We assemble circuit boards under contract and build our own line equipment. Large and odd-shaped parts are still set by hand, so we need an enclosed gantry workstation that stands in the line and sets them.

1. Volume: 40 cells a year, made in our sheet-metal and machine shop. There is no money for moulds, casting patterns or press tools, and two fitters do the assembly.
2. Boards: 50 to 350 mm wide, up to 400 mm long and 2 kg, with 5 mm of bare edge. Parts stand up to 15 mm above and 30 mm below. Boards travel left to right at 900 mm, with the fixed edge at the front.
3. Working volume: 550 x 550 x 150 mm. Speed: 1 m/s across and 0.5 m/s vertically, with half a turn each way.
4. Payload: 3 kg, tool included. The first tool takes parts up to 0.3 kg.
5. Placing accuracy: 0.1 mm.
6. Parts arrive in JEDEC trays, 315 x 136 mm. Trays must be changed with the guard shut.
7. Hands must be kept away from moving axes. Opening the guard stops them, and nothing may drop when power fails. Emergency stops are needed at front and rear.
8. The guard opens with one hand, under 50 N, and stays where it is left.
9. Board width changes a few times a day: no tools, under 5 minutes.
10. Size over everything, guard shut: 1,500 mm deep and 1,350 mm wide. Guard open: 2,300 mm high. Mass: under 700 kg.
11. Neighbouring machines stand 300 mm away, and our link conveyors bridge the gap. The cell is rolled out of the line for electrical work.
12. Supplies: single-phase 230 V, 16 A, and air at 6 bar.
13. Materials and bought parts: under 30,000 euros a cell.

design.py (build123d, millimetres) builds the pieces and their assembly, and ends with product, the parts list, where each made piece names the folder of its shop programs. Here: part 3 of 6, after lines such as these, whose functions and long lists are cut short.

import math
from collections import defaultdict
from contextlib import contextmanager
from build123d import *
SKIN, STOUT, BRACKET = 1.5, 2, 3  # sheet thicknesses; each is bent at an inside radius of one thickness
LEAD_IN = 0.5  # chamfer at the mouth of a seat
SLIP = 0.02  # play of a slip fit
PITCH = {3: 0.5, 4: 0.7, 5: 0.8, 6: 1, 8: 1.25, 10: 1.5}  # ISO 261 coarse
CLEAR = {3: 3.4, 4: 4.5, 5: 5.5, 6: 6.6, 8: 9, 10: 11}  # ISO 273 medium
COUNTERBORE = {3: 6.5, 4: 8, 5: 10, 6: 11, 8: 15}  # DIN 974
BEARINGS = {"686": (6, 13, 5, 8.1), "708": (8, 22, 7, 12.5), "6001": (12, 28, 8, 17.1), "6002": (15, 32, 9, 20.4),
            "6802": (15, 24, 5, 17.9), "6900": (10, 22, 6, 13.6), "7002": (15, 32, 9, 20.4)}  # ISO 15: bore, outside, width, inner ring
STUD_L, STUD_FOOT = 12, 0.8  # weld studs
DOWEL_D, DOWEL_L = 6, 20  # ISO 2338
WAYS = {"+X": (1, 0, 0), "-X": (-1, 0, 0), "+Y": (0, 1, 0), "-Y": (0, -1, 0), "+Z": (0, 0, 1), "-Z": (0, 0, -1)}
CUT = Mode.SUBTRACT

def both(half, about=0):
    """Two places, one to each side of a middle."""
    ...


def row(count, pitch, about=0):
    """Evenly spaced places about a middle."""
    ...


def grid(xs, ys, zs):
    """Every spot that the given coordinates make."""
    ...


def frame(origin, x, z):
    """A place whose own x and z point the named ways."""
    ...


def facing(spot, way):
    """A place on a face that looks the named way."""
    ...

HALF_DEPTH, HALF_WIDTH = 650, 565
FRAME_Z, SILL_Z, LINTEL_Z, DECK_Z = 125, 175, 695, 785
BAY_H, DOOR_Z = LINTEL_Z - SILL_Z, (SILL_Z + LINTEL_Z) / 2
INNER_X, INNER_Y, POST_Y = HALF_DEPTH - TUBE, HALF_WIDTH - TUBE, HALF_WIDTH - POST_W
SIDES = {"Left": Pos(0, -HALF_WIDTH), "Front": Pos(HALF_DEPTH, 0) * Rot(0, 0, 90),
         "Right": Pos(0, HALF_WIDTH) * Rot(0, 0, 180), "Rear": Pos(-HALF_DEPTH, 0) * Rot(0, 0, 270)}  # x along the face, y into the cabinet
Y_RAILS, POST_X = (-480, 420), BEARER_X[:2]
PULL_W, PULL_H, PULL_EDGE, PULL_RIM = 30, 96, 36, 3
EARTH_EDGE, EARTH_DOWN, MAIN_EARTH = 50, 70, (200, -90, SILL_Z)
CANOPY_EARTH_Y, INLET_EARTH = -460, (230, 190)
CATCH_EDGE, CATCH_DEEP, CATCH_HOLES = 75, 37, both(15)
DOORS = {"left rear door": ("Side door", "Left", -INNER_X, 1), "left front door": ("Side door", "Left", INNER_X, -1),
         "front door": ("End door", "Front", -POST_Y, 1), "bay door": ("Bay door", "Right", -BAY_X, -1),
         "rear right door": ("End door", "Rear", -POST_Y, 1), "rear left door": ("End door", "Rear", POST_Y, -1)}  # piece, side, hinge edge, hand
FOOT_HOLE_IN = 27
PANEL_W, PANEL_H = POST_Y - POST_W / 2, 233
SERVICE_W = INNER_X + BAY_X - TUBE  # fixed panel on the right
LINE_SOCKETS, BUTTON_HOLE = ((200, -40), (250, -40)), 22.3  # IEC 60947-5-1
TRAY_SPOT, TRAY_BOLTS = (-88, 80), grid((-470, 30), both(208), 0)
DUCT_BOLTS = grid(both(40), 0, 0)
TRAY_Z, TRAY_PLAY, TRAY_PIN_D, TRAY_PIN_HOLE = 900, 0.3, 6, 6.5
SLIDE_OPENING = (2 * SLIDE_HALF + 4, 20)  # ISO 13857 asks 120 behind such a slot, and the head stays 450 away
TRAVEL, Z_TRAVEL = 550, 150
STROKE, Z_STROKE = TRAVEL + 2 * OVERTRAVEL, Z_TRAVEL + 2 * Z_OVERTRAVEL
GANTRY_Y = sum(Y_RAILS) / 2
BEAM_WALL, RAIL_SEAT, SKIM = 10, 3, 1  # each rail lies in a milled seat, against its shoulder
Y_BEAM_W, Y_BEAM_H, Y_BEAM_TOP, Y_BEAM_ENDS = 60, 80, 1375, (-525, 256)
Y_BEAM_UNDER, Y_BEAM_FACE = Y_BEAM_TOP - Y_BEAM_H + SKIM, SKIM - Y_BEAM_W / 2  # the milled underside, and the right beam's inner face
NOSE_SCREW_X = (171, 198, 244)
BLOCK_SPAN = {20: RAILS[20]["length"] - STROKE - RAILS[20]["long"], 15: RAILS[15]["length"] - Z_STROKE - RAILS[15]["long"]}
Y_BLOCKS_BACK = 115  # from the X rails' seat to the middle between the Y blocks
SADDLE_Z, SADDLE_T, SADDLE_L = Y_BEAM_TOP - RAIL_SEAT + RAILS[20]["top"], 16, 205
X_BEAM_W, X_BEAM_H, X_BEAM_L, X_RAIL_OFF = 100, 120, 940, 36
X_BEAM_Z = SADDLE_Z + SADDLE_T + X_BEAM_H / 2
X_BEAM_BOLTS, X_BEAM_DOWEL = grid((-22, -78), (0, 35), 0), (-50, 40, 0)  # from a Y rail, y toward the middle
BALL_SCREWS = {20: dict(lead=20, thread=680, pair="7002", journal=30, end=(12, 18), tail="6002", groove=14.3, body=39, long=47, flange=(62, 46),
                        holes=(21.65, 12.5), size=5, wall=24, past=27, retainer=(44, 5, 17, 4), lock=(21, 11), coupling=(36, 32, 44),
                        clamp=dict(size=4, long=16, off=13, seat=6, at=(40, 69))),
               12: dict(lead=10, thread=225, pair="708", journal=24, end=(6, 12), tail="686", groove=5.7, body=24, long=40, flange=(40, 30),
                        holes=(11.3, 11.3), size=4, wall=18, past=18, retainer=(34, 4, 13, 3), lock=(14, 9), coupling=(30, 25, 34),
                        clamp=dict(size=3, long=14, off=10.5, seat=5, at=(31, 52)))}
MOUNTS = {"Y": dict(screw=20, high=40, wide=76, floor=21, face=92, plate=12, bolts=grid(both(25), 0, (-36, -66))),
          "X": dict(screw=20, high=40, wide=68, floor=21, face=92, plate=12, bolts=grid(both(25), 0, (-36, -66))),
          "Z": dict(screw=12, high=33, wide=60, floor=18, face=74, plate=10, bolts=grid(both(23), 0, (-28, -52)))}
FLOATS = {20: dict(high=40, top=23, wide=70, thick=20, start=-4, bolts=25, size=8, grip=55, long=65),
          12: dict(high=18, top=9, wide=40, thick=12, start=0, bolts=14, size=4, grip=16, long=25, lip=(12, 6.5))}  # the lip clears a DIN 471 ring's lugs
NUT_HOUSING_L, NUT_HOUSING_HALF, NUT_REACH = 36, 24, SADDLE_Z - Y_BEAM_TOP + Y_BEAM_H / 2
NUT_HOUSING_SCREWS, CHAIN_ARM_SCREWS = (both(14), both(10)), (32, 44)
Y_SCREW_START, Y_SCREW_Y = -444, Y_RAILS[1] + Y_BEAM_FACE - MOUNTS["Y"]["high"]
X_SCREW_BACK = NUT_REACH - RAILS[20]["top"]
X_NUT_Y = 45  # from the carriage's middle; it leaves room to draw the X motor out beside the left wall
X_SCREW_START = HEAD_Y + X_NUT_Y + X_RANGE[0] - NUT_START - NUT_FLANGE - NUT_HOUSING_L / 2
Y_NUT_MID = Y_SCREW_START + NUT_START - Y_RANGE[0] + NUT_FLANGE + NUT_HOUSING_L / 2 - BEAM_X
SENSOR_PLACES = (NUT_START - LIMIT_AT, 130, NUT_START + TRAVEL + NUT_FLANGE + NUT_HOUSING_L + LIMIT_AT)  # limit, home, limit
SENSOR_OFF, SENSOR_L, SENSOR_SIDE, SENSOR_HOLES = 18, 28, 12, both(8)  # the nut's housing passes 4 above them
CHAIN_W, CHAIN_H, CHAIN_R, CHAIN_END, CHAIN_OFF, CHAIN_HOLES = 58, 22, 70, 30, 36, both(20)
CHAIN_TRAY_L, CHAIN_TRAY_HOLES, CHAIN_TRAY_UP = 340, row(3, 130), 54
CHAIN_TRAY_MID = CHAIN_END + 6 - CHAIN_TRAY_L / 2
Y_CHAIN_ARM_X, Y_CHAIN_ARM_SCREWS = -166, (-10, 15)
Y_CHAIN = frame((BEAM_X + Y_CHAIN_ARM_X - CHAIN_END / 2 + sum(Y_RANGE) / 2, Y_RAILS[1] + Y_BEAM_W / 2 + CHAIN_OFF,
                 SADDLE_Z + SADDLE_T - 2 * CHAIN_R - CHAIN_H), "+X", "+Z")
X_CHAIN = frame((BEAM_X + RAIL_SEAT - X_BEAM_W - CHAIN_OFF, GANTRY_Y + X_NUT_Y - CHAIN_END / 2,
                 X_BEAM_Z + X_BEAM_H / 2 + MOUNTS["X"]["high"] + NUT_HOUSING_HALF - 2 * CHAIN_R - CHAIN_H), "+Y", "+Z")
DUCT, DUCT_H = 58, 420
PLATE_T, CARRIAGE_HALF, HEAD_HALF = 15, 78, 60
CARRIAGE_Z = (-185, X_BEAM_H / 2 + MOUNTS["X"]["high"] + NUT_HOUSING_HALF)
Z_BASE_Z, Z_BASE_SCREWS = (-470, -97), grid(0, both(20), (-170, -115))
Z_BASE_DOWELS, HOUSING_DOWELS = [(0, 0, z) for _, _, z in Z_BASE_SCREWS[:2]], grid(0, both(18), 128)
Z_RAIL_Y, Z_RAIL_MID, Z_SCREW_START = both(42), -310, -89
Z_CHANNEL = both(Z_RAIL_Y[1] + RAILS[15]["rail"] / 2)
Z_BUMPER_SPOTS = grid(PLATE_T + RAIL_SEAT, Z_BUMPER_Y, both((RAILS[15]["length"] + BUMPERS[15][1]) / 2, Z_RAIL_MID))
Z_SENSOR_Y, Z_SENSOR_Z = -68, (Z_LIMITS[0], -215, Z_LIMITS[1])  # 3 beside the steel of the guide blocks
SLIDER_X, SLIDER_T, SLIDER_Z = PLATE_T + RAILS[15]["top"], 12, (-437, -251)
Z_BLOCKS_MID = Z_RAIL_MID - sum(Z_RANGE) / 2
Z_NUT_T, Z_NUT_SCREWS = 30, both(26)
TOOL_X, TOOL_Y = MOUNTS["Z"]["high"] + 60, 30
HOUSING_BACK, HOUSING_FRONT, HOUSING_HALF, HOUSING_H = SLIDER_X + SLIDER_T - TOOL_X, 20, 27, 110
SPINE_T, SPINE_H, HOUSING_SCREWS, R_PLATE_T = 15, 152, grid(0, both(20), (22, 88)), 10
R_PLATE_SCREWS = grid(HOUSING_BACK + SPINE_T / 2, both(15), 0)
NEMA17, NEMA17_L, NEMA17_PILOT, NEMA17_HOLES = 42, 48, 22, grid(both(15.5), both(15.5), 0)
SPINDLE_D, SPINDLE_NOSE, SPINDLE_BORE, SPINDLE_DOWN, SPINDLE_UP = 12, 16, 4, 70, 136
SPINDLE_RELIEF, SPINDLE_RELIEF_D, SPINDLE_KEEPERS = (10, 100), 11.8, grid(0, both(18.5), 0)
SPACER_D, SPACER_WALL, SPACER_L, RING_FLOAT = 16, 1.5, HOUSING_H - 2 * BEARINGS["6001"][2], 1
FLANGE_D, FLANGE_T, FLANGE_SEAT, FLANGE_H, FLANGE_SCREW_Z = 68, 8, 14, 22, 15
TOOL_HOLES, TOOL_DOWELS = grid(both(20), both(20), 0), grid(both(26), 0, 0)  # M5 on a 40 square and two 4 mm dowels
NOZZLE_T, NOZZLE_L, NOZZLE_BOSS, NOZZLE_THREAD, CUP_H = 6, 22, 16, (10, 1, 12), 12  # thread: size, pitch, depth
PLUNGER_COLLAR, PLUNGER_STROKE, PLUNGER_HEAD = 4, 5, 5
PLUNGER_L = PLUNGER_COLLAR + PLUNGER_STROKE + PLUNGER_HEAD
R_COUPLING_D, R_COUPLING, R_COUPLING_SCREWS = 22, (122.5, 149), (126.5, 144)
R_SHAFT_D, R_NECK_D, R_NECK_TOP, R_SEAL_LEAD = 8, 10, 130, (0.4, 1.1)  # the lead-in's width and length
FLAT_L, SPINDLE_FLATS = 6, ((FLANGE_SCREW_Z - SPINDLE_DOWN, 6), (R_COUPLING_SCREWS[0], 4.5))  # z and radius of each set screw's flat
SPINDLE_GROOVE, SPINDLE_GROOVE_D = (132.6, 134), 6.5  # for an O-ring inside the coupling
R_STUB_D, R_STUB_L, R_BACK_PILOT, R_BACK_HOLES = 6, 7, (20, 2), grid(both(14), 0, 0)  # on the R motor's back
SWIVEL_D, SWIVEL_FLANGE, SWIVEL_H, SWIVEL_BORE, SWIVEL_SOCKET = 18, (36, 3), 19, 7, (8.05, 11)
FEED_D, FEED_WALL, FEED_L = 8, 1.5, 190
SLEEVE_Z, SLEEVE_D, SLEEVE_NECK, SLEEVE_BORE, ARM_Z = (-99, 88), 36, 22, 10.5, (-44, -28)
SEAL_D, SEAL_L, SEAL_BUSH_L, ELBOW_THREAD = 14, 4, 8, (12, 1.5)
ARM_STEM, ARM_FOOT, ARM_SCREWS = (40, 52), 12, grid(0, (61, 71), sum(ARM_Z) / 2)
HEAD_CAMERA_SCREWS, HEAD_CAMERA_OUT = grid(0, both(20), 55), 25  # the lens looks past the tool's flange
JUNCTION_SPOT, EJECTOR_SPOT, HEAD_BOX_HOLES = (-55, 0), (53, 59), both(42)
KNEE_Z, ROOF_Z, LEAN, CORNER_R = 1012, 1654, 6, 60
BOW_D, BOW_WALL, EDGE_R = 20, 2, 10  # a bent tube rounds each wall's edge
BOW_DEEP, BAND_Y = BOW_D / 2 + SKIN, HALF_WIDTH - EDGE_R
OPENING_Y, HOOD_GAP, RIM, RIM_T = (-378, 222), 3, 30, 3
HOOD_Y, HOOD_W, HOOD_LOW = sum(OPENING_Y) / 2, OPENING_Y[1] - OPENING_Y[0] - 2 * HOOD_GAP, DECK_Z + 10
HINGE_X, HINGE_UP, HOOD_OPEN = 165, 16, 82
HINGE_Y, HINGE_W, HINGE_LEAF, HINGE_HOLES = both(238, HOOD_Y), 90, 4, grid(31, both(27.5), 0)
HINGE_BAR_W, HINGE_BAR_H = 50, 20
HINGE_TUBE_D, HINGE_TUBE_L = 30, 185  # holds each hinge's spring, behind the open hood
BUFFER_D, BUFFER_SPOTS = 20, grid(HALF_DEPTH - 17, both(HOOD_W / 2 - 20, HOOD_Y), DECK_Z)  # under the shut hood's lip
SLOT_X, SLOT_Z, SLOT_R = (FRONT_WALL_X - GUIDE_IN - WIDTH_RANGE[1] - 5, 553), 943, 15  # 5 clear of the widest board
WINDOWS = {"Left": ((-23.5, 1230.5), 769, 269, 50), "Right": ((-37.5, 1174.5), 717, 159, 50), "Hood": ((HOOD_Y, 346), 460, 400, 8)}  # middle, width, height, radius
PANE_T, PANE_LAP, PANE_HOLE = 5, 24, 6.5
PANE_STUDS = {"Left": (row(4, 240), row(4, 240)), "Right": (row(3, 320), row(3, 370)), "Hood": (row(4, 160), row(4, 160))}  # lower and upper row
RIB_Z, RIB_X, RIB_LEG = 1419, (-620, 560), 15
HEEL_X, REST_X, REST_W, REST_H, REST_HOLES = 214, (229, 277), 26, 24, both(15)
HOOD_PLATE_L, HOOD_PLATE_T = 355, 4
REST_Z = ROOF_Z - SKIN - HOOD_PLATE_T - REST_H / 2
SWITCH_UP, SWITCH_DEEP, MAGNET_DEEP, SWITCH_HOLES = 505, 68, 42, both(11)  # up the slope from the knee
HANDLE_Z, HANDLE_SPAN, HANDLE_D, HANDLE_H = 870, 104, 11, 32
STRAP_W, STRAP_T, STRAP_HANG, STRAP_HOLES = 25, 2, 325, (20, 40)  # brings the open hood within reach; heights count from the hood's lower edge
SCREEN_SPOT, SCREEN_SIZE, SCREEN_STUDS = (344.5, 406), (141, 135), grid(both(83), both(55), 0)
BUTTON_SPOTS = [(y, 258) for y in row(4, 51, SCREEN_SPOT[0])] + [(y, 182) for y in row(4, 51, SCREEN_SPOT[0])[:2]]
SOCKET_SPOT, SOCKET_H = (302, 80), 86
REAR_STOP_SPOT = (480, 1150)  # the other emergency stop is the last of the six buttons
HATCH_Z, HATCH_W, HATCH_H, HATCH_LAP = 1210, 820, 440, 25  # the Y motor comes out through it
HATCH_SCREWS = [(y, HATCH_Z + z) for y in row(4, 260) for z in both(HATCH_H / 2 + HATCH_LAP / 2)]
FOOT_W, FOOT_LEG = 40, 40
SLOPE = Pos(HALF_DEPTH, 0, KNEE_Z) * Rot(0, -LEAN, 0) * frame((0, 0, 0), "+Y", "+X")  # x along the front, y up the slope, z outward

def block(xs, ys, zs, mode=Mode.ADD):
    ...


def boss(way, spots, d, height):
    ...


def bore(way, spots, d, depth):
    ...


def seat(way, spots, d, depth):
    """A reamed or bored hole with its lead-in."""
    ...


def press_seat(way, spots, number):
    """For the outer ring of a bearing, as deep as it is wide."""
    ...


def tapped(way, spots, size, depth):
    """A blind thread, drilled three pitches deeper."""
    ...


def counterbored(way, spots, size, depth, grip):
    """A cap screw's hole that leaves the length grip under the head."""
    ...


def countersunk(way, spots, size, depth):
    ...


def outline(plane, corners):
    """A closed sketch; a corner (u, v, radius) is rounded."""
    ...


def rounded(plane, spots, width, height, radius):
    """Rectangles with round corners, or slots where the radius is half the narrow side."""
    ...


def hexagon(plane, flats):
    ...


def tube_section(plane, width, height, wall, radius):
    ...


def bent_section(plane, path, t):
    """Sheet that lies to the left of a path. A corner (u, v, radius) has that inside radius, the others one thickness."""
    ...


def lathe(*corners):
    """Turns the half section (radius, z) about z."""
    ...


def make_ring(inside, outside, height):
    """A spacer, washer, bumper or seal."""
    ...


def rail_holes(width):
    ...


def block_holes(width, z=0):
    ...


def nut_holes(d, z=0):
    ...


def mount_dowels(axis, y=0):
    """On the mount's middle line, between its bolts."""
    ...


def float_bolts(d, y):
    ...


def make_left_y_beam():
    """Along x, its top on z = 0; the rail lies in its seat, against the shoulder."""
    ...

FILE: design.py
def make_right_y_beam():
    """Carries the Y screw and its sensors on the inner face, and the chain's tray on the outer."""
    with BuildPart() as beam:
        add(make_left_y_beam())
        block(Y_BEAM_ENDS, (-Y_BEAM_W, Y_BEAM_FACE), (-Y_BEAM_H, 0), CUT)
        bore("-Z", grid(NOSE_SCREW_X, 0, SKIM - Y_BEAM_H), 5, BEAM_WALL)  # for accessories, closed by screws
        with Locations((Y_SCREW_START, Y_BEAM_FACE, -Y_BEAM_H / 2)):
            bore("-Y", [(z, 0, x) for x, _, z in MOUNTS["Y"]["bolts"]], 6, BEAM_WALL)
            bore("-Y", [(z, 0, x) for x, _, z in float_bolts(20, 0)], FLOATS[20]["size"], BEAM_WALL)
            seat("-Y", [(z, 0, x) for x, _, z in mount_dowels("Y")], DOWEL_D, BEAM_WALL)
            bore("-Y", [(x, 0, SENSOR_OFF + dz) for x in SENSOR_PLACES for dz in SENSOR_HOLES], 3, BEAM_WALL)
        with Locations((Y_CHAIN.position.X + CHAIN_TRAY_MID, Y_BEAM_W / 2, Y_CHAIN.position.Z + CHAIN_TRAY_UP - Y_BEAM_TOP)):
            bore("+Y", grid(CHAIN_TRAY_HOLES, 0, 0), 5, BEAM_WALL)
    return beam.part


def make_tube_plug(width, height, wall, radius):
    with BuildPart() as plug:
        extrude(rounded(Plane.XY, [(0, 0)], width, height, radius), 3)
        block(both(width / 2 - wall), both(height / 2 - wall), (-8, 0))
        block(both(width / 2 - wall - 2), both(height / 2 - wall - 2), (-8, 0), CUT)
    return plug.part


def y_block_holes(z):
    return [(x + dx, y, z) for x in both(BLOCK_SPAN[20] / 2, -Y_BLOCKS_BACK) for dx, y, _ in block_holes(20)]


def make_saddle(hand):
    """Lies on the two blocks of a Y rail; the gantry's middle is toward hand * y."""
    nut = Y_RAILS[1] - Y_SCREW_Y
    with BuildPart() as saddle:
        block((-SADDLE_L, RAIL_SEAT), (-hand * Y_BEAM_W / 2, hand * (55 if hand > 0 else nut + NUT_HOUSING_HALF + 1)), (0, SADDLE_T))
        counterbored("+Z", y_block_holes(SADDLE_T), 5, SADDLE_T, 10)
        bore("+Z", [(x, hand * y, SADDLE_T) for x, y, _ in X_BEAM_BOLTS], 8, SADDLE_T)
        seat("+Z", [(X_BEAM_DOWEL[0], hand * X_BEAM_DOWEL[1], SADDLE_T)], DOWEL_D, SADDLE_T)
        if hand < 0:
            counterbored("+Z", [(Y_NUT_MID + dx, dy - nut, SADDLE_T) for dy in NUT_HOUSING_SCREWS[0] for dx in NUT_HOUSING_SCREWS[1]], 6, SADDLE_T, 9)
            bore("+Z", grid(Y_CHAIN_ARM_X, Y_CHAIN_ARM_SCREWS, SADDLE_T), 5, SADDLE_T)
    return saddle.part


def x_beam_spots(spots, z):
    """Spots of a saddle, at both ends of the X beam."""
    return [(x, rail - GANTRY_Y + hand * y, z) for rail, hand in zip(Y_RAILS, (1, -1)) for x, y, _ in spots]


def make_x_beam():
    """Along y about its middle; the rails' seats lie on x = 0, above and below the shoulder."""
    top, back = X_BEAM_H / 2, RAIL_SEAT - X_BEAM_W
    with BuildPart() as beam:
        extrude(tube_section(Plane.XZ.shift_origin((back + X_BEAM_W / 2, 0, 0)), X_BEAM_W, X_BEAM_H, BEAM_WALL, 4), X_BEAM_L / 2, both=True)
        for sign in (-1, 1):
            block((0, RAIL_SEAT), both(X_BEAM_L), (sign * (X_RAIL_OFF - 10), sign * X_BEAM_H), CUT)
        bore("+X", grid(0, rail_holes(20), both(X_RAIL_OFF)), 5, BEAM_WALL)
        bore("-Z", x_beam_spots(X_BEAM_BOLTS, -top), CLEAR[8], BEAM_WALL)
        bore("+Z", x_beam_spots(X_BEAM_BOLTS, top), COUNTERBORE[8], BEAM_WALL)  # lets screw and driver through
        seat("-Z", x_beam_spots([X_BEAM_DOWEL], -top), DOWEL_D, BEAM_WALL)
        with Locations((-X_SCREW_BACK, X_SCREW_START - GANTRY_Y, top)):
            bore("+Z", [(x, z, 0) for x, _, z in MOUNTS["X"]["bolts"]], 6, BEAM_WALL)
            bore("+Z", [(x, z, 0) for x, _, z in float_bolts(20, 0)], FLOATS[20]["size"], BEAM_WALL)
            seat("+Z", [(x, z, 0) for x, _, z in mount_dowels("X")], DOWEL_D, BEAM_WALL)
            bore("+Z", [(dx - SENSOR_OFF, y, 0) for y in SENSOR_PLACES for dx in SENSOR_HOLES], 3, BEAM_WALL)
        with Locations((back, X_CHAIN.position.Y + CHAIN_TRAY_MID - GANTRY_Y, X_CHAIN.position.Z + CHAIN_TRAY_UP - X_BEAM_Z)):
            bore("-X", grid(0, CHAIN_TRAY_HOLES, 0), 5, BEAM_WALL)
    return beam.part


def make_chain_tray():
    """Under the chain's lower run, in the chain's own axes; its tall side is screwed to the beam, toward -y."""
    with BuildPart() as tray:
        path = [(-CHAIN_OFF, CHAIN_TRAY_UP + 12), (-CHAIN_OFF, -STOUT), (CHAIN_OFF, -STOUT), (CHAIN_OFF, 20)]
        extrude(bent_section(Plane.YZ.offset(CHAIN_TRAY_MID), path, STOUT), CHAIN_TRAY_L / 2, both=True)
        bore("-Y", [(CHAIN_TRAY_MID + x, -CHAIN_OFF, CHAIN_TRAY_UP) for x in CHAIN_TRAY_HOLES], CLEAR[5], STOUT)
        bore("+Z", grid(CHAIN_END / 2, CHAIN_HOLES, 0), CLEAR[4], STOUT)
    return tray.part


def chain_bend(moved):
    """Where the chain turns when its moving end stands moved from mid-travel."""
    return (moved - STROKE / 2) / 2 - 10


def make_chain(moved):
    """Cable chain: its fixed end lies on z = 0 at x = 0, and it bends toward -x."""
    bend, mid, top = chain_bend(moved), CHAIN_H / 2 + CHAIN_R, 2 * CHAIN_R + CHAIN_H
    bars = [(Pos(x, 0, CHAIN_H / 2)) for x in range(-20, int(bend) - 1, -30)] + [Pos(moved - x, 0, top - CHAIN_H / 2) for x in range(20, int(moved - bend), 30)]
    bars += [Pos(bend, 0, mid) * Rot(0, angle, 0) * Pos(0, 0, -CHAIN_R) for angle in row(7, 24, 90)]
    with BuildPart() as chain:
        with BuildSketch(Plane.XZ):
            with Locations((bend, mid)):
                Circle(CHAIN_R + CHAIN_H / 2)
                Circle(CHAIN_R - CHAIN_H / 2, mode=CUT)
                Rectangle(top, 2 * top, align=(Align.MIN, Align.CENTER), mode=CUT)
            for end, z in ((0, 0), (moved, top - CHAIN_H)):
                with Locations((bend, z)):
                    Rectangle(end - bend, CHAIN_H, align=Align.MIN)
        extrude(amount=CHAIN_W / 2, both=True)
        block(both(TRAVEL), both(CHAIN_W / 2 - 4), both(top), CUT)
        with Locations(*[bar * Pos(0, 0, z) for bar in bars for z in both(CHAIN_H / 2 - 1.5)]):
            Box(14, CHAIN_W - 2, 2)
        for sign, way in ((-1, "-Y"), (1, "+Y")):
            boss(way, [(-CHAIN_H / 2, sign * CHAIN_W / 2, CHAIN_H / 2), (moved - CHAIN_H / 2, sign * CHAIN_W / 2, top - CHAIN_H / 2)], 8, 0.8)
    return chain.part


def make_chain_end():
    """The bracket at either end, on z = 0; its cheeks snap over the last link's pins."""
    with BuildPart() as end:
        block((-CHAIN_H, CHAIN_END), both(CHAIN_W / 2 + 2), (0, CHAIN_H))
        block((-CHAIN_H, 0), both(CHAIN_W / 2), (0, CHAIN_H), CUT)
        bore("+Y", [(-CHAIN_H / 2, CHAIN_W, CHAIN_H / 2)], 8, 2 * CHAIN_W)
        block((0, CHAIN_END), both(CHAIN_W / 2 - 4), (5, CHAIN_H), CUT)
        bore("-Z", grid(CHAIN_END / 2, CHAIN_HOLES, 0), 4, 5)
    return end.part


def make_chain_arm(screws_at, size):
    """Takes a chain's moving end along: the chain lies under y = 0, the screws toward -y."""
    with BuildPart() as arm:
        near, far = min(screws_at) - 10, CHAIN_W / 2 + 2
        extrude(rounded(Plane.XY, [(0, (near + far) / 2)], 36, far - near, 4), BRACKET)
        bore("-Z", grid(0, CHAIN_HOLES, 0), CLEAR[4], BRACKET)
        bore("-Z", grid(0, screws_at, 0), CLEAR[size], BRACKET)
    return arm.part


def make_cable_duct():
    with BuildPart() as duct:
        extrude(rounded(Plane.XY, [(0, 0)], 96, DUCT + 4, 4), 4)
        extrude(rounded(Plane.XY, [(0, 0)], DUCT, DUCT, 4), DUCT_H)
        extrude(rounded(Plane.XY, [(0, 0)], DUCT - 4, DUCT - 4, 2), DUCT_H, mode=CUT)
        bore("-Z", DUCT_BOLTS, CLEAR[5], 4)
    return duct.part


# ---- Head
def x_block_holes():
    return [(0, y + dy, z + dz) for y in both(BLOCK_SPAN[20] / 2) for z in both(X_RAIL_OFF) for dy, dz, _ in block_holes(20)]


def x_nut_holes():
    return grid(0, [X_NUT_Y + y for y in NUT_HOUSING_SCREWS[1]], [CARRIAGE_Z[1] - NUT_HOUSING_HALF + z for z in NUT_HOUSING_SCREWS[0]])


def make_carriage():
    """Its front lies on x = 0."""
    (low, top), waist = CARRIAGE_Z, -X_BEAM_H / 2 - 5
    half = [(HEAD_HALF, low, 5), (HEAD_HALF, waist - 18, 12), (CARRIAGE_HALF, waist, 5), (CARRIAGE_HALF, top, 5)]
    with BuildPart() as plate:
        extrude(outline(Plane.YZ, half + [(-y, z, r) for y, z, r in half[::-1]]), PLATE_T, dir=(-1, 0, 0))
        counterbored("+X", x_block_holes(), 5, PLATE_T, 9.5)
        counterbored("+X", x_nut_holes(), 6, PLATE_T, 8.5)
        bore("+X", Z_BASE_SCREWS + [(0, x, Z_SCREW_START - z) for x, _, z in MOUNTS["Z"]["bolts"]], 6, PLATE_T)
        bore("+X", [(0, y, z + dz) for y, z in (JUNCTION_SPOT, EJECTOR_SPOT) for dz in HEAD_BOX_HOLES], 4, PLATE_T)
        bore("+X", ARM_SCREWS, 4, PLATE_T)
        seat("+X", Z_BASE_DOWELS + [(0, x, Z_SCREW_START - z) for x, _, z in mount_dowels("Z")], DOWEL_D, PLATE_T)
    return plate.part


def make_z_base():
    """The rails lie in a milled channel, each against one of its sides."""
    with BuildPart() as plate:
        block((0, PLATE_T + RAIL_SEAT), (Z_SENSOR_Y - 8, HEAD_HALF), Z_BASE_Z)
        block((PLATE_T, PLATE_T + RAIL_SEAT), Z_CHANNEL, Z_BASE_Z, CUT)
        seat("-X", Z_BASE_DOWELS, DOWEL_D, PLATE_T)
        bore("-X", [(0, Z_SENSOR_Y, z + dz) for z in Z_SENSOR_Z for dz in SENSOR_HOLES], 3, PLATE_T + RAIL_SEAT)
        tapped("+X", Z_BUMPER_SPOTS, 4, 11)
        with Locations((PLATE_T, 0, 0)):
            counterbored("+X", Z_BASE_SCREWS, 6, PLATE_T, 8.5)
            bore("+X", [(0, y, Z_RAIL_MID + z) for y in Z_RAIL_Y for z in rail_holes(15)], 4, PLATE_T)
            bore("+X", [(0, x, Z_SCREW_START - z) for x, _, z in float_bolts(12, 0)], 4, PLATE_T)
    return plate.part


def z_block_holes():
    return [(0, y + dy, z + dz) for y in Z_RAIL_Y for z in both(BLOCK_SPAN[15] / 2, Z_BLOCKS_MID - SLIDER_Z[0]) for dz, dy, _ in block_holes(15)]


def make_slider():
    """Its back lies on x = 0, its lower edge on z = 0."""
    top = SLIDER_Z[1] - SLIDER_Z[0]
    with BuildPart() as plate:
        block((0, SLIDER_T), both(HEAD_HALF + 2), (0, top))
        with Locations((SLIDER_T, 0, 0)):
            counterbored("+X", z_block_holes(), 4, SLIDER_T, 7)
            bore("+X", [(0, TOOL_Y + y, z) for _, y, z in HOUSING_SCREWS], 5, SLIDER_T)
            seat("+X", [(0, TOOL_Y + y, z) for _, y, z in HOUSING_DOWELS], DOWEL_D, SLIDER_T)
        tapped("+Z", grid(SLIDER_T / 2, Z_NUT_SCREWS, top), 5, 12)
    return plate.part

def make_z_nut_bracket():
    """In the Z screw's axes, under the nut's flange; it lies on the slider's upper edge."""
    size, front = BALL_SCREWS[12], SLIDER_X + SLIDER_T - MOUNTS["Z"]["high"]
    with BuildPart() as bracket:
        block(both(Z_NUT_SCREWS[1] + 7), (-16, front), (0, Z_NUT_T))
        seat("-Z", [(0, 0, 0)], size["body"] + 0.5, Z_NUT_T)
        tapped("-Z", nut_holes(12), size["size"], 12)
        bore("-Z", grid(Z_NUT_SCREWS, front - SLIDER_T / 2, 0), CLEAR[5], Z_NUT_T)
    return bracket.part


def make_spindle_housing():
    """About the spindle's axis; the spine at its back carries the motor's plate. The lower bearing is fixed, and the upper floats."""
    spine = HOUSING_BACK + SPINE_T
    with BuildPart() as housing:
        extrude(outline(Plane.XZ, [(HOUSING_BACK, 0), (HOUSING_FRONT, 0), (HOUSING_FRONT, HOUSING_H), (spine, HOUSING_H), (spine, SPINE_H),
                                   (HOUSING_BACK, SPINE_H)]), HOUSING_HALF, both=True)
        bore("-Z", [(0, 0, 0)], 22, HOUSING_H)
        press_seat("-Z", [(0, 0, 0)], "6001")
        tapped("-Z", SPINDLE_KEEPERS, 4, 11)
        seat("+Z", [(0, 0, HOUSING_H)], BEARINGS["6001"][1], BEARINGS["6001"][2] + RING_FLOAT)
        seat("-X", [(HOUSING_BACK, y, z) for _, y, z in HOUSING_DOWELS], DOWEL_D, SPINE_T)
        with Locations((HOUSING_FRONT, 0, 0)):
            counterbored("+X", HOUSING_SCREWS, 5, HOUSING_FRONT - HOUSING_BACK, 25)
            tapped("+X", HEAD_CAMERA_SCREWS, 4, 10)
        tapped("+Z", [(x, y, SPINE_H) for x, y, _ in R_PLATE_SCREWS], 4, 12)
    return housing.part


def make_spindle():
    """Hollow; z = 0 is the shoulder under the lower bearing. Each set screw sits between the ends of a flat."""
    r, nose, thread, (low, high) = SPINDLE_D / 2, SPINDLE_NOSE / 2, HOUSING_H + 11, SPINDLE_RELIEF
    seat_r, neck, tip = ((d - SLIP) / 2 for d in (FLANGE_SEAT, R_NECK_D, R_SHAFT_D))
    with BuildPart() as spindle:
        lathe((SPINDLE_BORE / 2, -SPINDLE_DOWN), (seat_r - LEAD_IN, -SPINDLE_DOWN), (seat_r, LEAD_IN - SPINDLE_DOWN), (seat_r, FLANGE_H - SPINDLE_DOWN),
              (nose, FLANGE_H - SPINDLE_DOWN), (nose, 0), (r, 0), (r, low), (SPINDLE_RELIEF_D / 2, low + 1), (SPINDLE_RELIEF_D / 2, high - 1), (r, high),
              (r, thread - 1), (neck, thread), (neck, R_NECK_TOP), (tip, R_NECK_TOP), (tip, SPINDLE_GROOVE[0]),
              *[(SPINDLE_GROOVE_D / 2, z) for z in SPINDLE_GROOVE], (tip, SPINDLE_GROOVE[1]), (tip, SPINDLE_UP - LEAD_IN),
              (tip - LEAD_IN, SPINDLE_UP), (SPINDLE_BORE / 2, SPINDLE_UP))
        for z, flat in SPINDLE_FLATS:
            block(both(nose), (flat, nose), both(FLAT_L / 2, z), CUT)
    return spindle.part


def make_spindle_spacer():
    """Between the inner rings: the locknut's force goes through it, and none through the balls."""
    with BuildPart() as spacer:
        add(make_ring(SPACER_D - 2 * SPACER_WALL, SPACER_D, SPACER_L))
    return spacer.part


def make_tool_flange():
    """The tool face is z = 0."""
    r = FLANGE_SEAT / 2
    with BuildPart() as flange:
        lathe((r, 0), (FLANGE_D / 2 - LEAD_IN, 0), (FLANGE_D / 2, LEAD_IN), (FLANGE_D / 2, FLANGE_T), (14, FLANGE_T), (14, FLANGE_H - LEAD_IN),
              (14 - LEAD_IN, FLANGE_H), (r + LEAD_IN, FLANGE_H), (r, FLANGE_H - LEAD_IN))
        bore("-Z", TOOL_HOLES, 5, FLANGE_T)
        seat("-Z", TOOL_DOWELS, 4, FLANGE_T)
        bore("+Y", [(0, 14, FLANGE_SCREW_Z)], 5, 9)
    return flange.part


def make_nozzle():
    """The tool: it hangs under z = 0, with a recess for the O-ring and a fine thread for the plunger."""
    r, (size, pitch, deep) = NOZZLE_BOSS / 2, NOZZLE_THREAD
    with BuildPart() as nozzle:
        lathe((0, 0), (FLANGE_D / 2 - LEAD_IN, 0), (FLANGE_D / 2, -LEAD_IN), (FLANGE_D / 2, -NOZZLE_T), (r, -NOZZLE_T), (r, LEAD_IN - NOZZLE_L),
              (r - LEAD_IN, -NOZZLE_L), (0, -NOZZLE_L))
        bore("+Z", [(0, 0, 0)], 9, 1.2)
        bore("+Z", [(0, 0, 0)], SPINDLE_BORE, NOZZLE_L)
        bore("-Z", [(0, 0, -NOZZLE_L)], size, deep)
        bore("-Z", [(0, 0, -NOZZLE_L)], size - pitch, deep + 3 * pitch)
        bore("+Z", TOOL_HOLES, CLEAR[5], NOZZLE_T)
        bore("+Z", TOOL_DOWELS, 4.1, NOZZLE_T)
    return nozzle.part


def make_plunger_case():
    """Its collar lies on z = 0, under the nozzle; the spring and the key inside are left out."""
    size, _, deep = NOZZLE_THREAD
    with BuildPart() as case:
        extrude(hexagon(Plane.XY, 14), -PLUNGER_COLLAR)
        boss("+Z", [(0, 0, 0)], size, deep - 2)
        bore("-Z", [(0, 0, -PLUNGER_COLLAR)], 6.05, deep + PLUNGER_COLLAR)
        bore("+Z", [(0, 0, deep - 2)], 7.55, deep - 5)
    return case.part


def make_plunger_stem():
    head = PLUNGER_HEAD - PLUNGER_L
    with BuildPart() as stem:
        lathe((1.1, 4), (3.75, 4), (3.75, 3), (3, 3), (3, head), (5, head), (5, -PLUNGER_L), (2.5, -PLUNGER_L), (2.5, head - 0.2), (1.1, head + 1))
    return stem.part


def make_o_ring(inside, cord):
    with BuildPart() as ring:
        Torus((inside + cord) / 2, cord / 2)
    return ring.part


def make_cup():
    with BuildPart() as cup:
        lathe((1.1, 4.5), (2.5, 4.5), (2.5, 0), (4.5, 0), (4.5, -7), (10, 0.6 - CUP_H), (10, -CUP_H), (8.8, -CUP_H), (1.1, 2.2 - CUP_H))
    return cup.part


def make_r_coupling():
    """The spindle's set screw sits in the wide bore, so the O-ring passes no hole on its way into the narrow one."""
    (low, top), r, step, (lead, lead_l) = R_COUPLING, R_COUPLING_D / 2, R_NECK_TOP + 0.5, R_SEAL_LEAD
    with BuildPart() as coupling:
        lathe((R_NECK_D / 2, low), (r - LEAD_IN, low), (r, low + LEAD_IN), (r, top - LEAD_IN), (r - LEAD_IN, top), (R_SHAFT_D / 2, top),
              (R_SHAFT_D / 2, step + lead_l), (R_SHAFT_D / 2 + lead, step), (R_NECK_D / 2, step))
        bore("+Y", grid(0, r, R_COUPLING_SCREWS), 4, r)
    return coupling.part


def make_r_motor_plate():
    with BuildPart() as plate:
        block((HOUSING_BACK, NEMA17 / 2 + 1), both(NEMA17 / 2 + 4), (0, R_PLATE_T))
        seat("+Z", [(0, 0, R_PLATE_T)], NEMA17_PILOT + 0.1, R_PLATE_T)
        bore("-Z", NEMA17_HOLES, CLEAR[3], R_PLATE_T)
        bore("-Z", R_PLATE_SCREWS, CLEAR[4], R_PLATE_T)
    return plate.part


def make_r_motor():
    """Stands on z = 0, its shaft down."""
    with BuildPart() as motor:
        block(both(NEMA17 / 2), both(NEMA17 / 2), (0, NEMA17_L))
        chamfer(motor.edges().filter_by(Axis.Z), 4)
        boss("-Z", [(0, 0, 0)], NEMA17_PILOT, 2)
        bore("-Z", NEMA17_HOLES, 3, 5)
        bore("+Z", [(0, 0, NEMA17_L)], 8.1, NEMA17_L + 2)
        bore("-Z", [(0, 0, 8)], 24.4, 26.2)
        bore("+Z", [(0, 0, NEMA17_L)], *R_BACK_PILOT)
        bore("+Z", [(x, y, NEMA17_L) for x, y, _ in R_BACK_HOLES], 3, 9)
        block(both(7), (-NEMA17 / 2 - 8, -NEMA17 / 2), (30, 42))
    return motor.part


def make_r_motor_rotor():
    r, stub, step, end = (R_SHAFT_D - SLIP) / 2, R_STUB_D / 2, NEMA17_L - R_BACK_PILOT[1] - 1, NEMA17_L + R_STUB_L
    with BuildPart() as rotor:
        lathe((1.5, -24), (r, -24), (r, 8.1), (12, 8.1), (12, 34.1), (r, 34.1), (r, step), (stub, step), (stub, end - 1), (stub - LEAD_IN, end), (1.5, end))
    return rotor.part


def make_swivel_cap():
    """Piloted on the R motor's back, z = 0: the hollow shaft turns in its seal, and the feed tube stands still in its socket."""
    r, bore_r, (pilot, low), (flange, t), (socket, deep) = SWIVEL_D / 2, SWIVEL_BORE / 2, R_BACK_PILOT, SWIVEL_FLANGE, SWIVEL_SOCKET
    spigot = (pilot - SLIP) / 2
    with BuildPart() as cap:
        lathe((SEAL_D / 2, -low), (spigot - LEAD_IN, -low), (spigot, LEAD_IN - low), (spigot, 0), (flange / 2, 0), (flange / 2, t), (r, t),
              (r, SWIVEL_H - LEAD_IN), (r - LEAD_IN, SWIVEL_H), (socket / 2, SWIVEL_H), (socket / 2, SWIVEL_H - deep), (bore_r, SWIVEL_H - deep),
              (bore_r, SEAL_L - low), (SEAL_D / 2, SEAL_L - low))
        bore("-Z", R_BACK_HOLES, CLEAR[3], t)
    return cap.part


def make_feed_tube():
    """Brings the vacuum down: it slides in the sleeve's bush and seal, and doesn't turn."""
    r = FEED_D / 2
    with BuildPart() as tube:
        lathe((r - FEED_WALL, 0), (r, 0), (r, FEED_L - LEAD_IN), (r - LEAD_IN, FEED_L), (r - FEED_WALL, FEED_L))
    return tube.part


def make_sleeve():
    """A pressed bush guides the tube and keeps the seal in its lower end; the hose's elbow sits in an M12 x 1.5 thread at the top."""
    (low, top), r, neck, port = SLEEVE_Z, SLEEVE_D / 2, SLEEVE_NECK / 2, ELBOW_THREAD[0] / 2
    floor = low + SEAL_BUSH_L + SEAL_L
    with BuildPart() as sleeve:
        lathe((SEAL_D / 2, low), (neck - LEAD_IN, low), (neck, low + LEAD_IN), (neck, ARM_Z[1]), (r, ARM_Z[1]), (r, top - 1), (r - 1, top), (port, top),
              (port, top - 10), (SLEEVE_BORE / 2, top - 10), (SLEEVE_BORE / 2, floor), (SEAL_D / 2, floor))
    return sleeve.part


def make_elbow():
    """Its hose leaves toward -x."""
    with BuildPart() as elbow:
        lathe((0, -7), (6, -7), (6, 0), (8.5, 0), (8.5, 5), (6, 5), (6, 18), (0, 18))
        boss("-X", [(0, 0, 12)], 11, 18)
        bore("-Z", [(0, 0, -7)], 4, 21)
        bore("-X", [(-18, 0, 12)], 6, 18)
    return elbow.part


def make_sleeve_arm():
    (near, far), toe, eye = ARM_STEM, ARM_SCREWS[1][1] + 6, SLEEVE_NECK / 2 + 8
    with BuildPart() as arm:
        extrude(outline(Plane.XY.offset(ARM_Z[0]), [(0, near), (TOOL_X - eye, near, 7), (TOOL_X - eye, TOOL_Y - eye, 6), (TOOL_X + eye, TOOL_Y - eye, 6),
                                                    (TOOL_X + eye, far, 12), (ARM_FOOT, far, 4.5), (ARM_FOOT, toe), (0, toe)]),
                ARM_Z[1] - ARM_Z[0], dir=(0, 0, 1))
        seat("+Z", [(TOOL_X, TOOL_Y, ARM_Z[1])], SLEEVE_NECK + 0.05, ARM_Z[1] - ARM_Z[0])
        bore("-X", ARM_SCREWS, CLEAR[4], ARM_FOOT)
        bore("+X", [(TOOL_X + eye, TOOL_Y, sum(ARM_Z) / 2)], 4, 10)
    return arm.part


def make_head_camera():
    """Looks down; its foot lies on x = 0."""
    with BuildPart() as camera:
        block((0, 4), both(25), (45, 65))
        block((0, HEAD_CAMERA_OUT - 15), both(12), (45, 122))
        block((HEAD_CAMERA_OUT - 15, HEAD_CAMERA_OUT + 14), both(14.5), (77, 122))
        with Locations((HEAD_CAMERA_OUT, 0, 0)):
            for d, z, height in ((26, 0, 77), (29, 12, 12), (29, 34, 10), (29, 58, 10), (40, -16, 14), (26, -2, 2)):
                boss("+Z", [(0, 0, z)], d, height)
            bore("-Z", [(0, 0, -16)], 22, 12)
        bore("-X", HEAD_CAMERA_SCREWS, CLEAR[4], 4)
    return camera.part


# ---- Canopy
def front_profile(depth, low=DECK_Z, knee=None):
    """From the deck up the front and round onto the roof, depth under the outside; the top corner has the radius of that depth."""
    lean = math.radians(LEAN)
    knee_z = KNEE_Z - depth * math.tan(lean / 2)
    top_x = HALF_DEPTH - depth - (ROOF_Z - depth - knee_z) * math.tan(lean)
    return [(HALF_DEPTH - depth, low), (HALF_DEPTH - depth, knee_z, *([knee] if knee else [])), (top_x, ROOF_Z - depth, CORNER_R - depth)]


def rear_profile(depth):
    return [(depth - HALF_DEPTH, ROOF_Z - depth, CORNER_R - depth), (depth - HALF_DEPTH, DECK_Z)]


def skin_band(path, ys):
    """Sheet whose outside follows the path, between two y."""
    inside = [(*corner[:2], corner[2] - SKIN) if len(corner) == 3 else corner for corner in path]
    extrude(bent_section(Plane.XZ.offset(-ys[0]), inside, SKIN), ys[1] - ys[0], dir=(0, 1, 0))


def on_slope(up, depth):
    """The x and z of a place up the slope from the knee."""
    x, _, z = (SLOPE * Pos(0, up, -depth)).position
    return x, z


def make_bow():
    with BuildPart() as bow:
        with BuildLine(Plane.XZ) as centre:
            FilletPolyline(*[corner[:2] for corner in front_profile(BOW_DEEP) + rear_profile(BOW_DEEP)], radius=CORNER_R - BOW_DEEP)
        with BuildSketch(Plane.XY.offset(DECK_Z)):
            with Locations((HALF_DEPTH - BOW_DEEP, 0)):
                Circle(BOW_D / 2)
                Circle(BOW_D / 2 - BOW_WALL, mode=CUT)
        sweep(path=centre.wire())
    return bow.part


def pane_studs(name):
    """About the window's middle."""
    return [(u, sign * (WINDOWS[name][2] + PANE_LAP) / 2, 0) for sign, us in zip((-1, 1), PANE_STUDS[name]) for u in us]


def make_side_wall(side):
    """In the plane y = 0, as seen from the left."""
    middle, width, height, radius = WINDOWS[side]
    slot = [(SLOT_X[0], DECK_Z), (SLOT_X[0], SLOT_Z, SLOT_R), (SLOT_X[1], SLOT_Z, SLOT_R), (SLOT_X[1], DECK_Z)]
    with BuildPart() as wall:
        extrude(outline(Plane.XZ, front_profile(EDGE_R) + rear_profile(EDGE_R) + slot), SKIN / 2, both=True)
        extrude(rounded(Plane.XZ, [middle], width, height, radius), SKIN, both=True, mode=CUT)
    return wall.part


def make_wall_rib():
    """Its back lies on y = 0."""
    with BuildPart() as rib:
        extrude(bent_section(Plane.YZ, [(0, 2 * RIB_LEG), (0, 0), (RIB_LEG, 0)], SKIN), (RIB_X[1] - RIB_X[0]) / 2, both=True)
    return rib.part


def make_pillar():
    with BuildPart() as pillar:
        skin_band(front_profile(0) + [(HINGE_X, ROOF_Z)], (-BAND_Y, OPENING_Y[0]))
    return pillar.part


def make_column():
    face, socket = Plane(SLOPE), PULL_W - 2 * PULL_RIM
    with BuildPart() as column:
        skin_band(front_profile(0) + [(HINGE_X, ROOF_Z)], (OPENING_Y[1], BAND_Y))
        extrude(rounded(face, [SCREEN_SPOT], *SCREEN_SIZE, 2), -SKIN, mode=CUT)
        extrude(rounded(face, [SOCKET_SPOT], socket, SOCKET_H - 2 * PULL_RIM, socket / 2), -SKIN, mode=CUT)
        with Locations(SLOPE):
            bore("+Z", BUTTON_SPOTS, BUTTON_HOLE, SKIN)
    return column.part


def hinge_holes(hand):
    """Of both hinges: on the roof (hand -1) or on the closed hood."""
    return [(HINGE_X + hand * x, y + dy, ROOF_Z) for y in HINGE_Y for x, dy, _ in HINGE_HOLES]


def make_roof():
    """Roof and rear wall in one."""
    with BuildPart() as roof:
        skin_band([(HINGE_X, ROOF_Z)] + rear_profile(0), both(BAND_Y))
        extrude(rounded(Plane.YZ.offset(-HALF_DEPTH), [(0, HATCH_Z)], HATCH_W, HATCH_H, 20), SKIN, mode=CUT)
        bore("-X", [(-HALF_DEPTH, y, z) for y, z in HATCH_SCREWS], CLEAR[5], SKIN)
        bore("-X", [(-HALF_DEPTH, *REAR_STOP_SPOT)], BUTTON_HOLE, SKIN)
        extrude(rounded(Plane.YZ.offset(-HALF_DEPTH), [(TRAY_SPOT[1], TRAY_Z + 7)], *SLIDE_OPENING, 1), SKIN, mode=CUT)
        bore("+Z", hinge_holes(-1), CLEAR[6], SKIN)
    return roof.part


def make_hinge_bar():
    """Under the roof's front edge, from bow to bow."""
    top = ROOF_Z - SKIN
    with BuildPart() as bar:
        block((HINGE_X - HINGE_BAR_W, HINGE_X), both(HALF_WIDTH - SKIN - BOW_D), (top - HINGE_BAR_H, top))
        tapped("+Z", [(x, y, top) for x, y, _ in hinge_holes(-1)], 5, 12)
    return bar.part


def switch_holes(depth):
    return [(x, -RIM_T / 2, z) for x, z in (on_slope(SWITCH_UP + up, depth) for up in SWITCH_HOLES)]


def rim_plate(low, end, ear):
    """A strip under the skin's edge, in the plane y = 0, from the height low to end on the roof; ear: the depth of the door switch's holes."""
    outer, inner = front_profile(SKIN, low, SKIN), front_profile(RIM, low)
    lug = [on_slope(SWITCH_UP + 24, RIM), (*on_slope(SWITCH_UP + 17, ear + 8), 4), (*on_slope(SWITCH_UP - 17, ear + 8), 4),
           on_slope(SWITCH_UP - 24, RIM)] if ear else []
    with BuildPart() as rim:
        extrude(outline(Plane.XZ, outer + [(end, ROOF_Z - SKIN), (end, ROOF_Z - RIM), inner[2], *lug, inner[1], inner[0]]), RIM_T / 2, both=True)
    return rim.part


def make_canopy_rim(ear):
    with BuildPart() as rim:
        add(rim_plate(DECK_Z, HINGE_X, ear))
        bore("+Y", grid([sum(REST_X) / 2 + x for x in REST_HOLES], RIM_T / 2, REST_Z), CLEAR[4], RIM_T)
        if ear:
            bore("-Y", switch_holes(ear), CLEAR[4], RIM_T)
    return rim.part


def make_canopy_foot():
    """Its back lies on y = 0."""
    with BuildPart() as foot:
        extrude(bent_section(Plane.YZ, [(0, FOOT_LEG), (0, 0), (FOOT_LEG - SKIN, 0)], BRACKET), FOOT_W / 2, both=True)
        extrude(rounded(Plane.XY, [(0, FOOT_HOLE_IN - SKIN)], 12, 6, 3), BRACKET, mode=CUT)
    return foot.part


def make_pane(name):
    _, width, height, _ = WINDOWS[name]
    with BuildPart() as pane:
        extrude(rounded(Plane.XY, [(0, 0)], width + 2 * PANE_LAP, height + 2 * PANE_LAP, 5), PANE_T)
        bore("-Z", pane_studs(name), PANE_HOLE, PANE_T)
    return pane.part


def make_hatch():
    with BuildPart() as hatch:
        extrude(rounded(Plane.YZ, [(0, HATCH_Z)], HATCH_W + 2 * HATCH_LAP, HATCH_H + 2 * HATCH_LAP, 12), -SKIN)
        bore("+X", [(0, y, z) for y, z in HATCH_SCREWS], CLEAR[5], SKIN)
    return hatch.part


def make_hood_rest():
    """Screwed to a rim at z = 0."""
    with BuildPart() as rest:
        extrude(rounded(Plane.XY, [(0, 0)], REST_X[1] - REST_X[0], REST_H, 4), REST_W)
        bore("-Z", grid(REST_HOLES, 0, 0), 4, 10)
    return rest.part


def make_hood_buffer():
    with BuildPart() as buffer:
        height = HOOD_LOW - DECK_Z
        lathe((0, 0), (BUFFER_D / 2, 0), (0.42 * BUFFER_D, -height), (0, -height))
    return buffer.part


def make_door_switch(width):
    with BuildPart() as switch:
        extrude(rounded(Plane.XY, [(0, 0)], 36, width, 3), 13)
        bore("-Z", grid(SWITCH_HOLES, 0, 0), 4, 8)
    return switch.part


def make_touch_panel():
    """Behind the sheet, on z = 0; its screen looks to -z."""
    with BuildPart() as panel:
        extrude(rounded(Plane.XY, [(0, 0)], SCREEN_SIZE[0] + 40, SCREEN_SIZE[1] + 16, 4), PANE_T)
        extrude(rounded(Plane.XY, [(0, 0)], SCREEN_SIZE[0] + 8, SCREEN_SIZE[1] + 8, 4), 40)
        extrude(rounded(Plane.XY, [(0, 0)], *SCREEN_SIZE, 2), 18, mode=CUT)
        bore("-Z", SCREEN_STUDS, PANE_HOLE, PANE_T)
    return panel.part


def make_push_button(head, height):
    """Its bezel lies on z = 0."""
    with BuildPart() as button:
        lathe((0, -42), (10, -42), (10, -14), (11, -14), (11, 0), (14, 0), (14, 5), (11.5, 7), (11.5, height - 4), (head / 2, height - 4),
              (head / 2, height, 2), (0, height))
    return button.part


# ---- Hood, drawn shut
def make_hood():
    middle, width, height, radius = WINDOWS["Hood"]
    with BuildPart() as hood:
        path = [(HALF_DEPTH - RIM, HOOD_LOW)] + front_profile(0, HOOD_LOW) + [(HINGE_X + HOOD_GAP, ROOF_Z)]
        skin_band(path, both(HOOD_W / 2, HOOD_Y))
        extrude(rounded(Plane(SLOPE), [middle], width, height, radius), -SKIN, mode=CUT)
        bore("+Z", hinge_holes(1), CLEAR[5], SKIN)
        bore("+X", grid(HALF_DEPTH, both(HANDLE_SPAN / 2, HOOD_Y), HANDLE_Z), CLEAR[6], SKIN)
        bore("+X", grid(HALF_DEPTH, 0, [HOOD_LOW + z for z in STRAP_HOLES]), CLEAR[5], SKIN)
    return hood.part


def make_hood_plate():
    """Plug welded under the roof leg: it takes the hinges' moment across the gap in the rims."""
    with BuildPart() as plate:
        start = HINGE_X + HOOD_GAP
        extrude(rounded(Plane.XY.offset(ROOF_Z - SKIN), [(start + HOOD_PLATE_L / 2, HOOD_Y)], HOOD_PLATE_L, HOOD_W - 2 * RIM_T, 3), -HOOD_PLATE_T)
        bore("+Z", hinge_holes(1), CLEAR[5], SKIN + HOOD_PLATE_T)
    return plate.part


def make_hood_rim():
    """The magnet's screws are sunk, to pass the pillar."""
    with BuildPart() as rim:
        add(rim_plate(HOOD_LOW + 2 * SKIN, REST_X[1] + HOOD_GAP, MAGNET_DEEP))
        countersunk("-Y", switch_holes(MAGNET_DEEP), 4, RIM_T)
    return rim.part


def make_hood_heel():
    """The rim behind the rest block."""
    with BuildPart() as heel:
        extrude(outline(Plane.XZ, [(HINGE_X + HOOD_GAP, ROOF_Z - SKIN), (HEEL_X, ROOF_Z - SKIN), (HEEL_X, ROOF_Z - RIM, 3),
                                   (HINGE_X + HOOD_GAP, ROOF_Z - RIM, 3)]), RIM_T / 2, both=True)
    return heel.part


def make_handle():
    with BuildPart() as handle:
        with BuildLine(Plane.XZ) as centre:
            half, top = HANDLE_SPAN / 2, HANDLE_H - HANDLE_D / 2
            FilletPolyline((-half, 0), (-half, top), (half, top), (half, 0), radius=10)
        with BuildSketch():
            with Locations((-half, 0)):
                Circle(HANDLE_D / 2)
        sweep(path=centre.wire())
        bore("-Z", grid(both(half), 0, 0), 6, 12)
    return handle.part


def make_pull_strap():
    """Webbing, drawn as it hangs with the hood shut, 3 clear of the cabinet; its back lies on x = 0, the hood's lower edge on z = 0."""
    path = [(0, STRAP_HOLES[1] + 10), (0, 5), (3, -15), (3, -STRAP_HANG)]
    with BuildPart() as strap:
        extrude(outline(Plane.XZ, path + [(x + STRAP_T, z) for x, z in path[::-1]]), STRAP_W / 2, both=True)
        bore("+X", grid(STRAP_T, 0, STRAP_HOLES), CLEAR[5], STRAP_T)
    return strap.part


def hinge_leaf(hand, ys):
    """About the y axis: a leaf toward hand * x, with knuckles between the pairs of y."""
    with BuildPart() as leaf:
        block((hand * HOOD_GAP, hand * 48), both(HINGE_W / 2), (-HINGE_UP, HINGE_LEAF - HINGE_UP))
        for start, end in ys:
            boss("+Y", [(0, start, 0)], 2 * (HINGE_UP - HINGE_LEAF), end - start)
            block((hand * HOOD_GAP, hand * 11), (start, end), (-HINGE_UP, 0))
        bore("-Z", [(hand * x, y, -HINGE_UP) for x, y, _ in HINGE_HOLES], CLEAR[5], HINGE_LEAF)
    return leaf.part


def make_fixed_leaf(inward):
    """With the spring's tube toward the hood's middle."""
    with BuildPart() as leaf:
        add(hinge_leaf(-1, [(-HINGE_W / 2, -18.1), (18.1, HINGE_W / 2)]))
        boss("+Y", [(0, -20, 0)], 10, 40)
        boss(inward, [Vector(WAYS[inward]) * HINGE_W / 2], HINGE_TUBE_D, HINGE_TUBE_L)
    return leaf.part


def make_moving_leaf():
    """Its lug lands on the fixed leaf when the hood is up."""
    with BuildPart() as leaf:
        add(hinge_leaf(1, [both(18)]))
        with Locations(Rot(0, HOOD_OPEN, 0)):
            block((-26, -6), both(18), (HINGE_LEAF - HINGE_UP, -4))
        bore("+Y", [(0, 18, 0)], 10.1, 36)
    return leaf.part


# ---- The assembly plan: each call places copies, gives them to a body and adds a step to the order.
# Screws on the gantry, the head and the conveyor are set with medium thread locker.
places, bodies, steps = defaultdict(list), defaultdict(list), [[]]
joins, joints, stops, couples, loops, followers, slings = [], [], [], [], [], [], []


def point(at, spot=(0, 0, 0)):
    return [round(v, 4) for v in (at * Pos(*spot)).position]


def direction(at, way):
    return [round(v, 6) for v in (Location((0, 0, 0), tuple(at.orientation)) * Pos(*WAYS[way])).position]


def copy(body, name, at):
    places[name].append(at)
    bodies[body].append(f"{name}-{len(places[name])}")
    return bodies[body][-1]


def put(body, name, *ats, way="+Z", travel=80, unit=None, **words):
    """Fits copies from the side way: a name in their own axes, or a vector in the machine's. unit: {piece: body}, the rest of a bought unit."""
    new = [copy(on, piece, at) for at in ats for piece, on in {name: body, **(unit or {})}.items()]
    steps[-1].append({"put": new, **(words or {"from": direction(ats[0], way) if isinstance(way, str) else list(way), "travel": travel})})
    return new[0] if len(new) == 1 else new


def screws(body, kind, size, length, at, way, spots, sunk=2):
    """Drives screws whose heads bear at the spots of a piece that stands at at, sunk below its outside."""
    return put(body, f"{kind} screw M{size}x{length}", *[at * facing(spot, way) for spot in spots], travel=length + sunk)


def bearing(number, housing, shaft, at, way="+Z", travel=60):
    return put(housing, f"Bearing {number} outer", at, way=way, travel=travel, unit={f"Bearing {number} inner": shaft})


def join(kind, one, *others):
    joins.extend([one, other, kind] for other in others)


def dowels(body, into, at, way, spots):
    """Presses pins halfway into the face that looks the way of at. The second of a pair is a diamond pin, its lands across the line between them."""
    first, sunk = spots[0], Pos(0, 0, -DOWEL_L / 2)
    join("press", into, put(body, "Dowel", at * facing(first, way) * sunk, travel=DOWEL_L))
    for spot in spots[1:]:
        in_line = Location(Plane(spot, x_dir=Vector(spot) - Vector(first), z_dir=WAYS[way]))
        join("press", into, put(body, "Diamond pin", at * in_line * sunk, travel=DOWEL_L))


def clinch(sheet, at, spots):
    """Presses nuts into the back of a 2 mm sheet whose face is at."""
    join("press", sheet, *put("frame", "Clinch nut", *[at * facing((x, y, -STOUT), "-Z") for x, y, _ in spots], travel=10))


def joint(name, kind, on, at, way, span=None, **words):
    """A joint that moves the body of the same name along or about the way of at."""
    joints.append({"name": name, "type": kind, "on": on, "moves": name, "at": point(at), "axis": direction(at, way),
                   **({"range": list(span)} if span else {}), **words})


def stop(name, value, one, other):
    stops.append({"joint": name, "at": value, "between": [one, other]})


@contextmanager
def aside(name, way=(0, 0, 1), travel=200, path=None):
    """What is put inside is built on the bench and then fitted as one."""
    steps.append([])
    yield
    group = {"group": name, "steps": steps.pop()}
    steps[0].append(group)
    steps[-1].append({"put": [f"@{name}"], **({"path": path} if path else {"from": list(way), "travel": travel})})


def copies(name, piece):
    return [at * piece for at in places[name]]


def made(folder, material, finish, **words):
    return {"folder": folder, "material": material, "finish": finish, **words}


def standard(name):
    return {"bought": name}


def bought(name, material, finish, grams=None, **words):
    return {"bought": name, "material": material, "finish": finish, **({"grams": grams} if grams else {}), **words}


def female(size, way, spots, depth, pitch=None):
    """Tapped holes of a bought piece."""
    return [{"male": False, "d": size, "pitch": pitch or PITCH[size], "from": list(spot), "to": list(Vector(spot) - Vector(WAYS[way]) * depth)}
            for spot in spots]


def male(size, start, end, pitch=None):
    """A thread along z of a bought piece."""
    return [{"male": True, "d": size, "pitch": pitch or PITCH[size], "from": [0, 0, start], "to": [0, 0, end]}]


SERVICE = SIDES["Right"] * frame((INNER_X - SERVICE_W / 2, 0, DOOR_Z), "+X", "+Y")  # x to the rear, y down, z inward
KEYBOARD = SIDES["Front"] * frame((POST_Y - PANEL_W / 2, 0, LINTEL_Z - PANEL_H / 2), "+X", "+Y")
DECK = Pos(0, 0, DECK_Z)
CANOPY_EARTH = (Pos(30 - HALF_DEPTH, CANOPY_EARTH_Y, DECK_Z), facing((SKIN - HALF_DEPTH, CANOPY_EARTH_Y, DECK_Z + 60), "+X"))  # on frame and canopy


def earth_studs(door):
    """The studs for a door's earth strap: on the door, and under the top rail."""
    _, side, edge, hand = DOORS[door]
    x = edge + hand * EARTH_EDGE
    return SIDES[side] * facing((x, SKIN, LINTEL_Z - EARTH_DOWN), "+Y"), SIDES[side] * facing((x, CATCH_DEEP, LINTEL_Z), "-Z")


def earth_stud(body, sheet, at):
    join("weld", sheet, put(body, "Weld stud", at, travel=15))
    put(body, "Flange nut M4", at * Pos(0, 0, STUD_FOOT), travel=15)
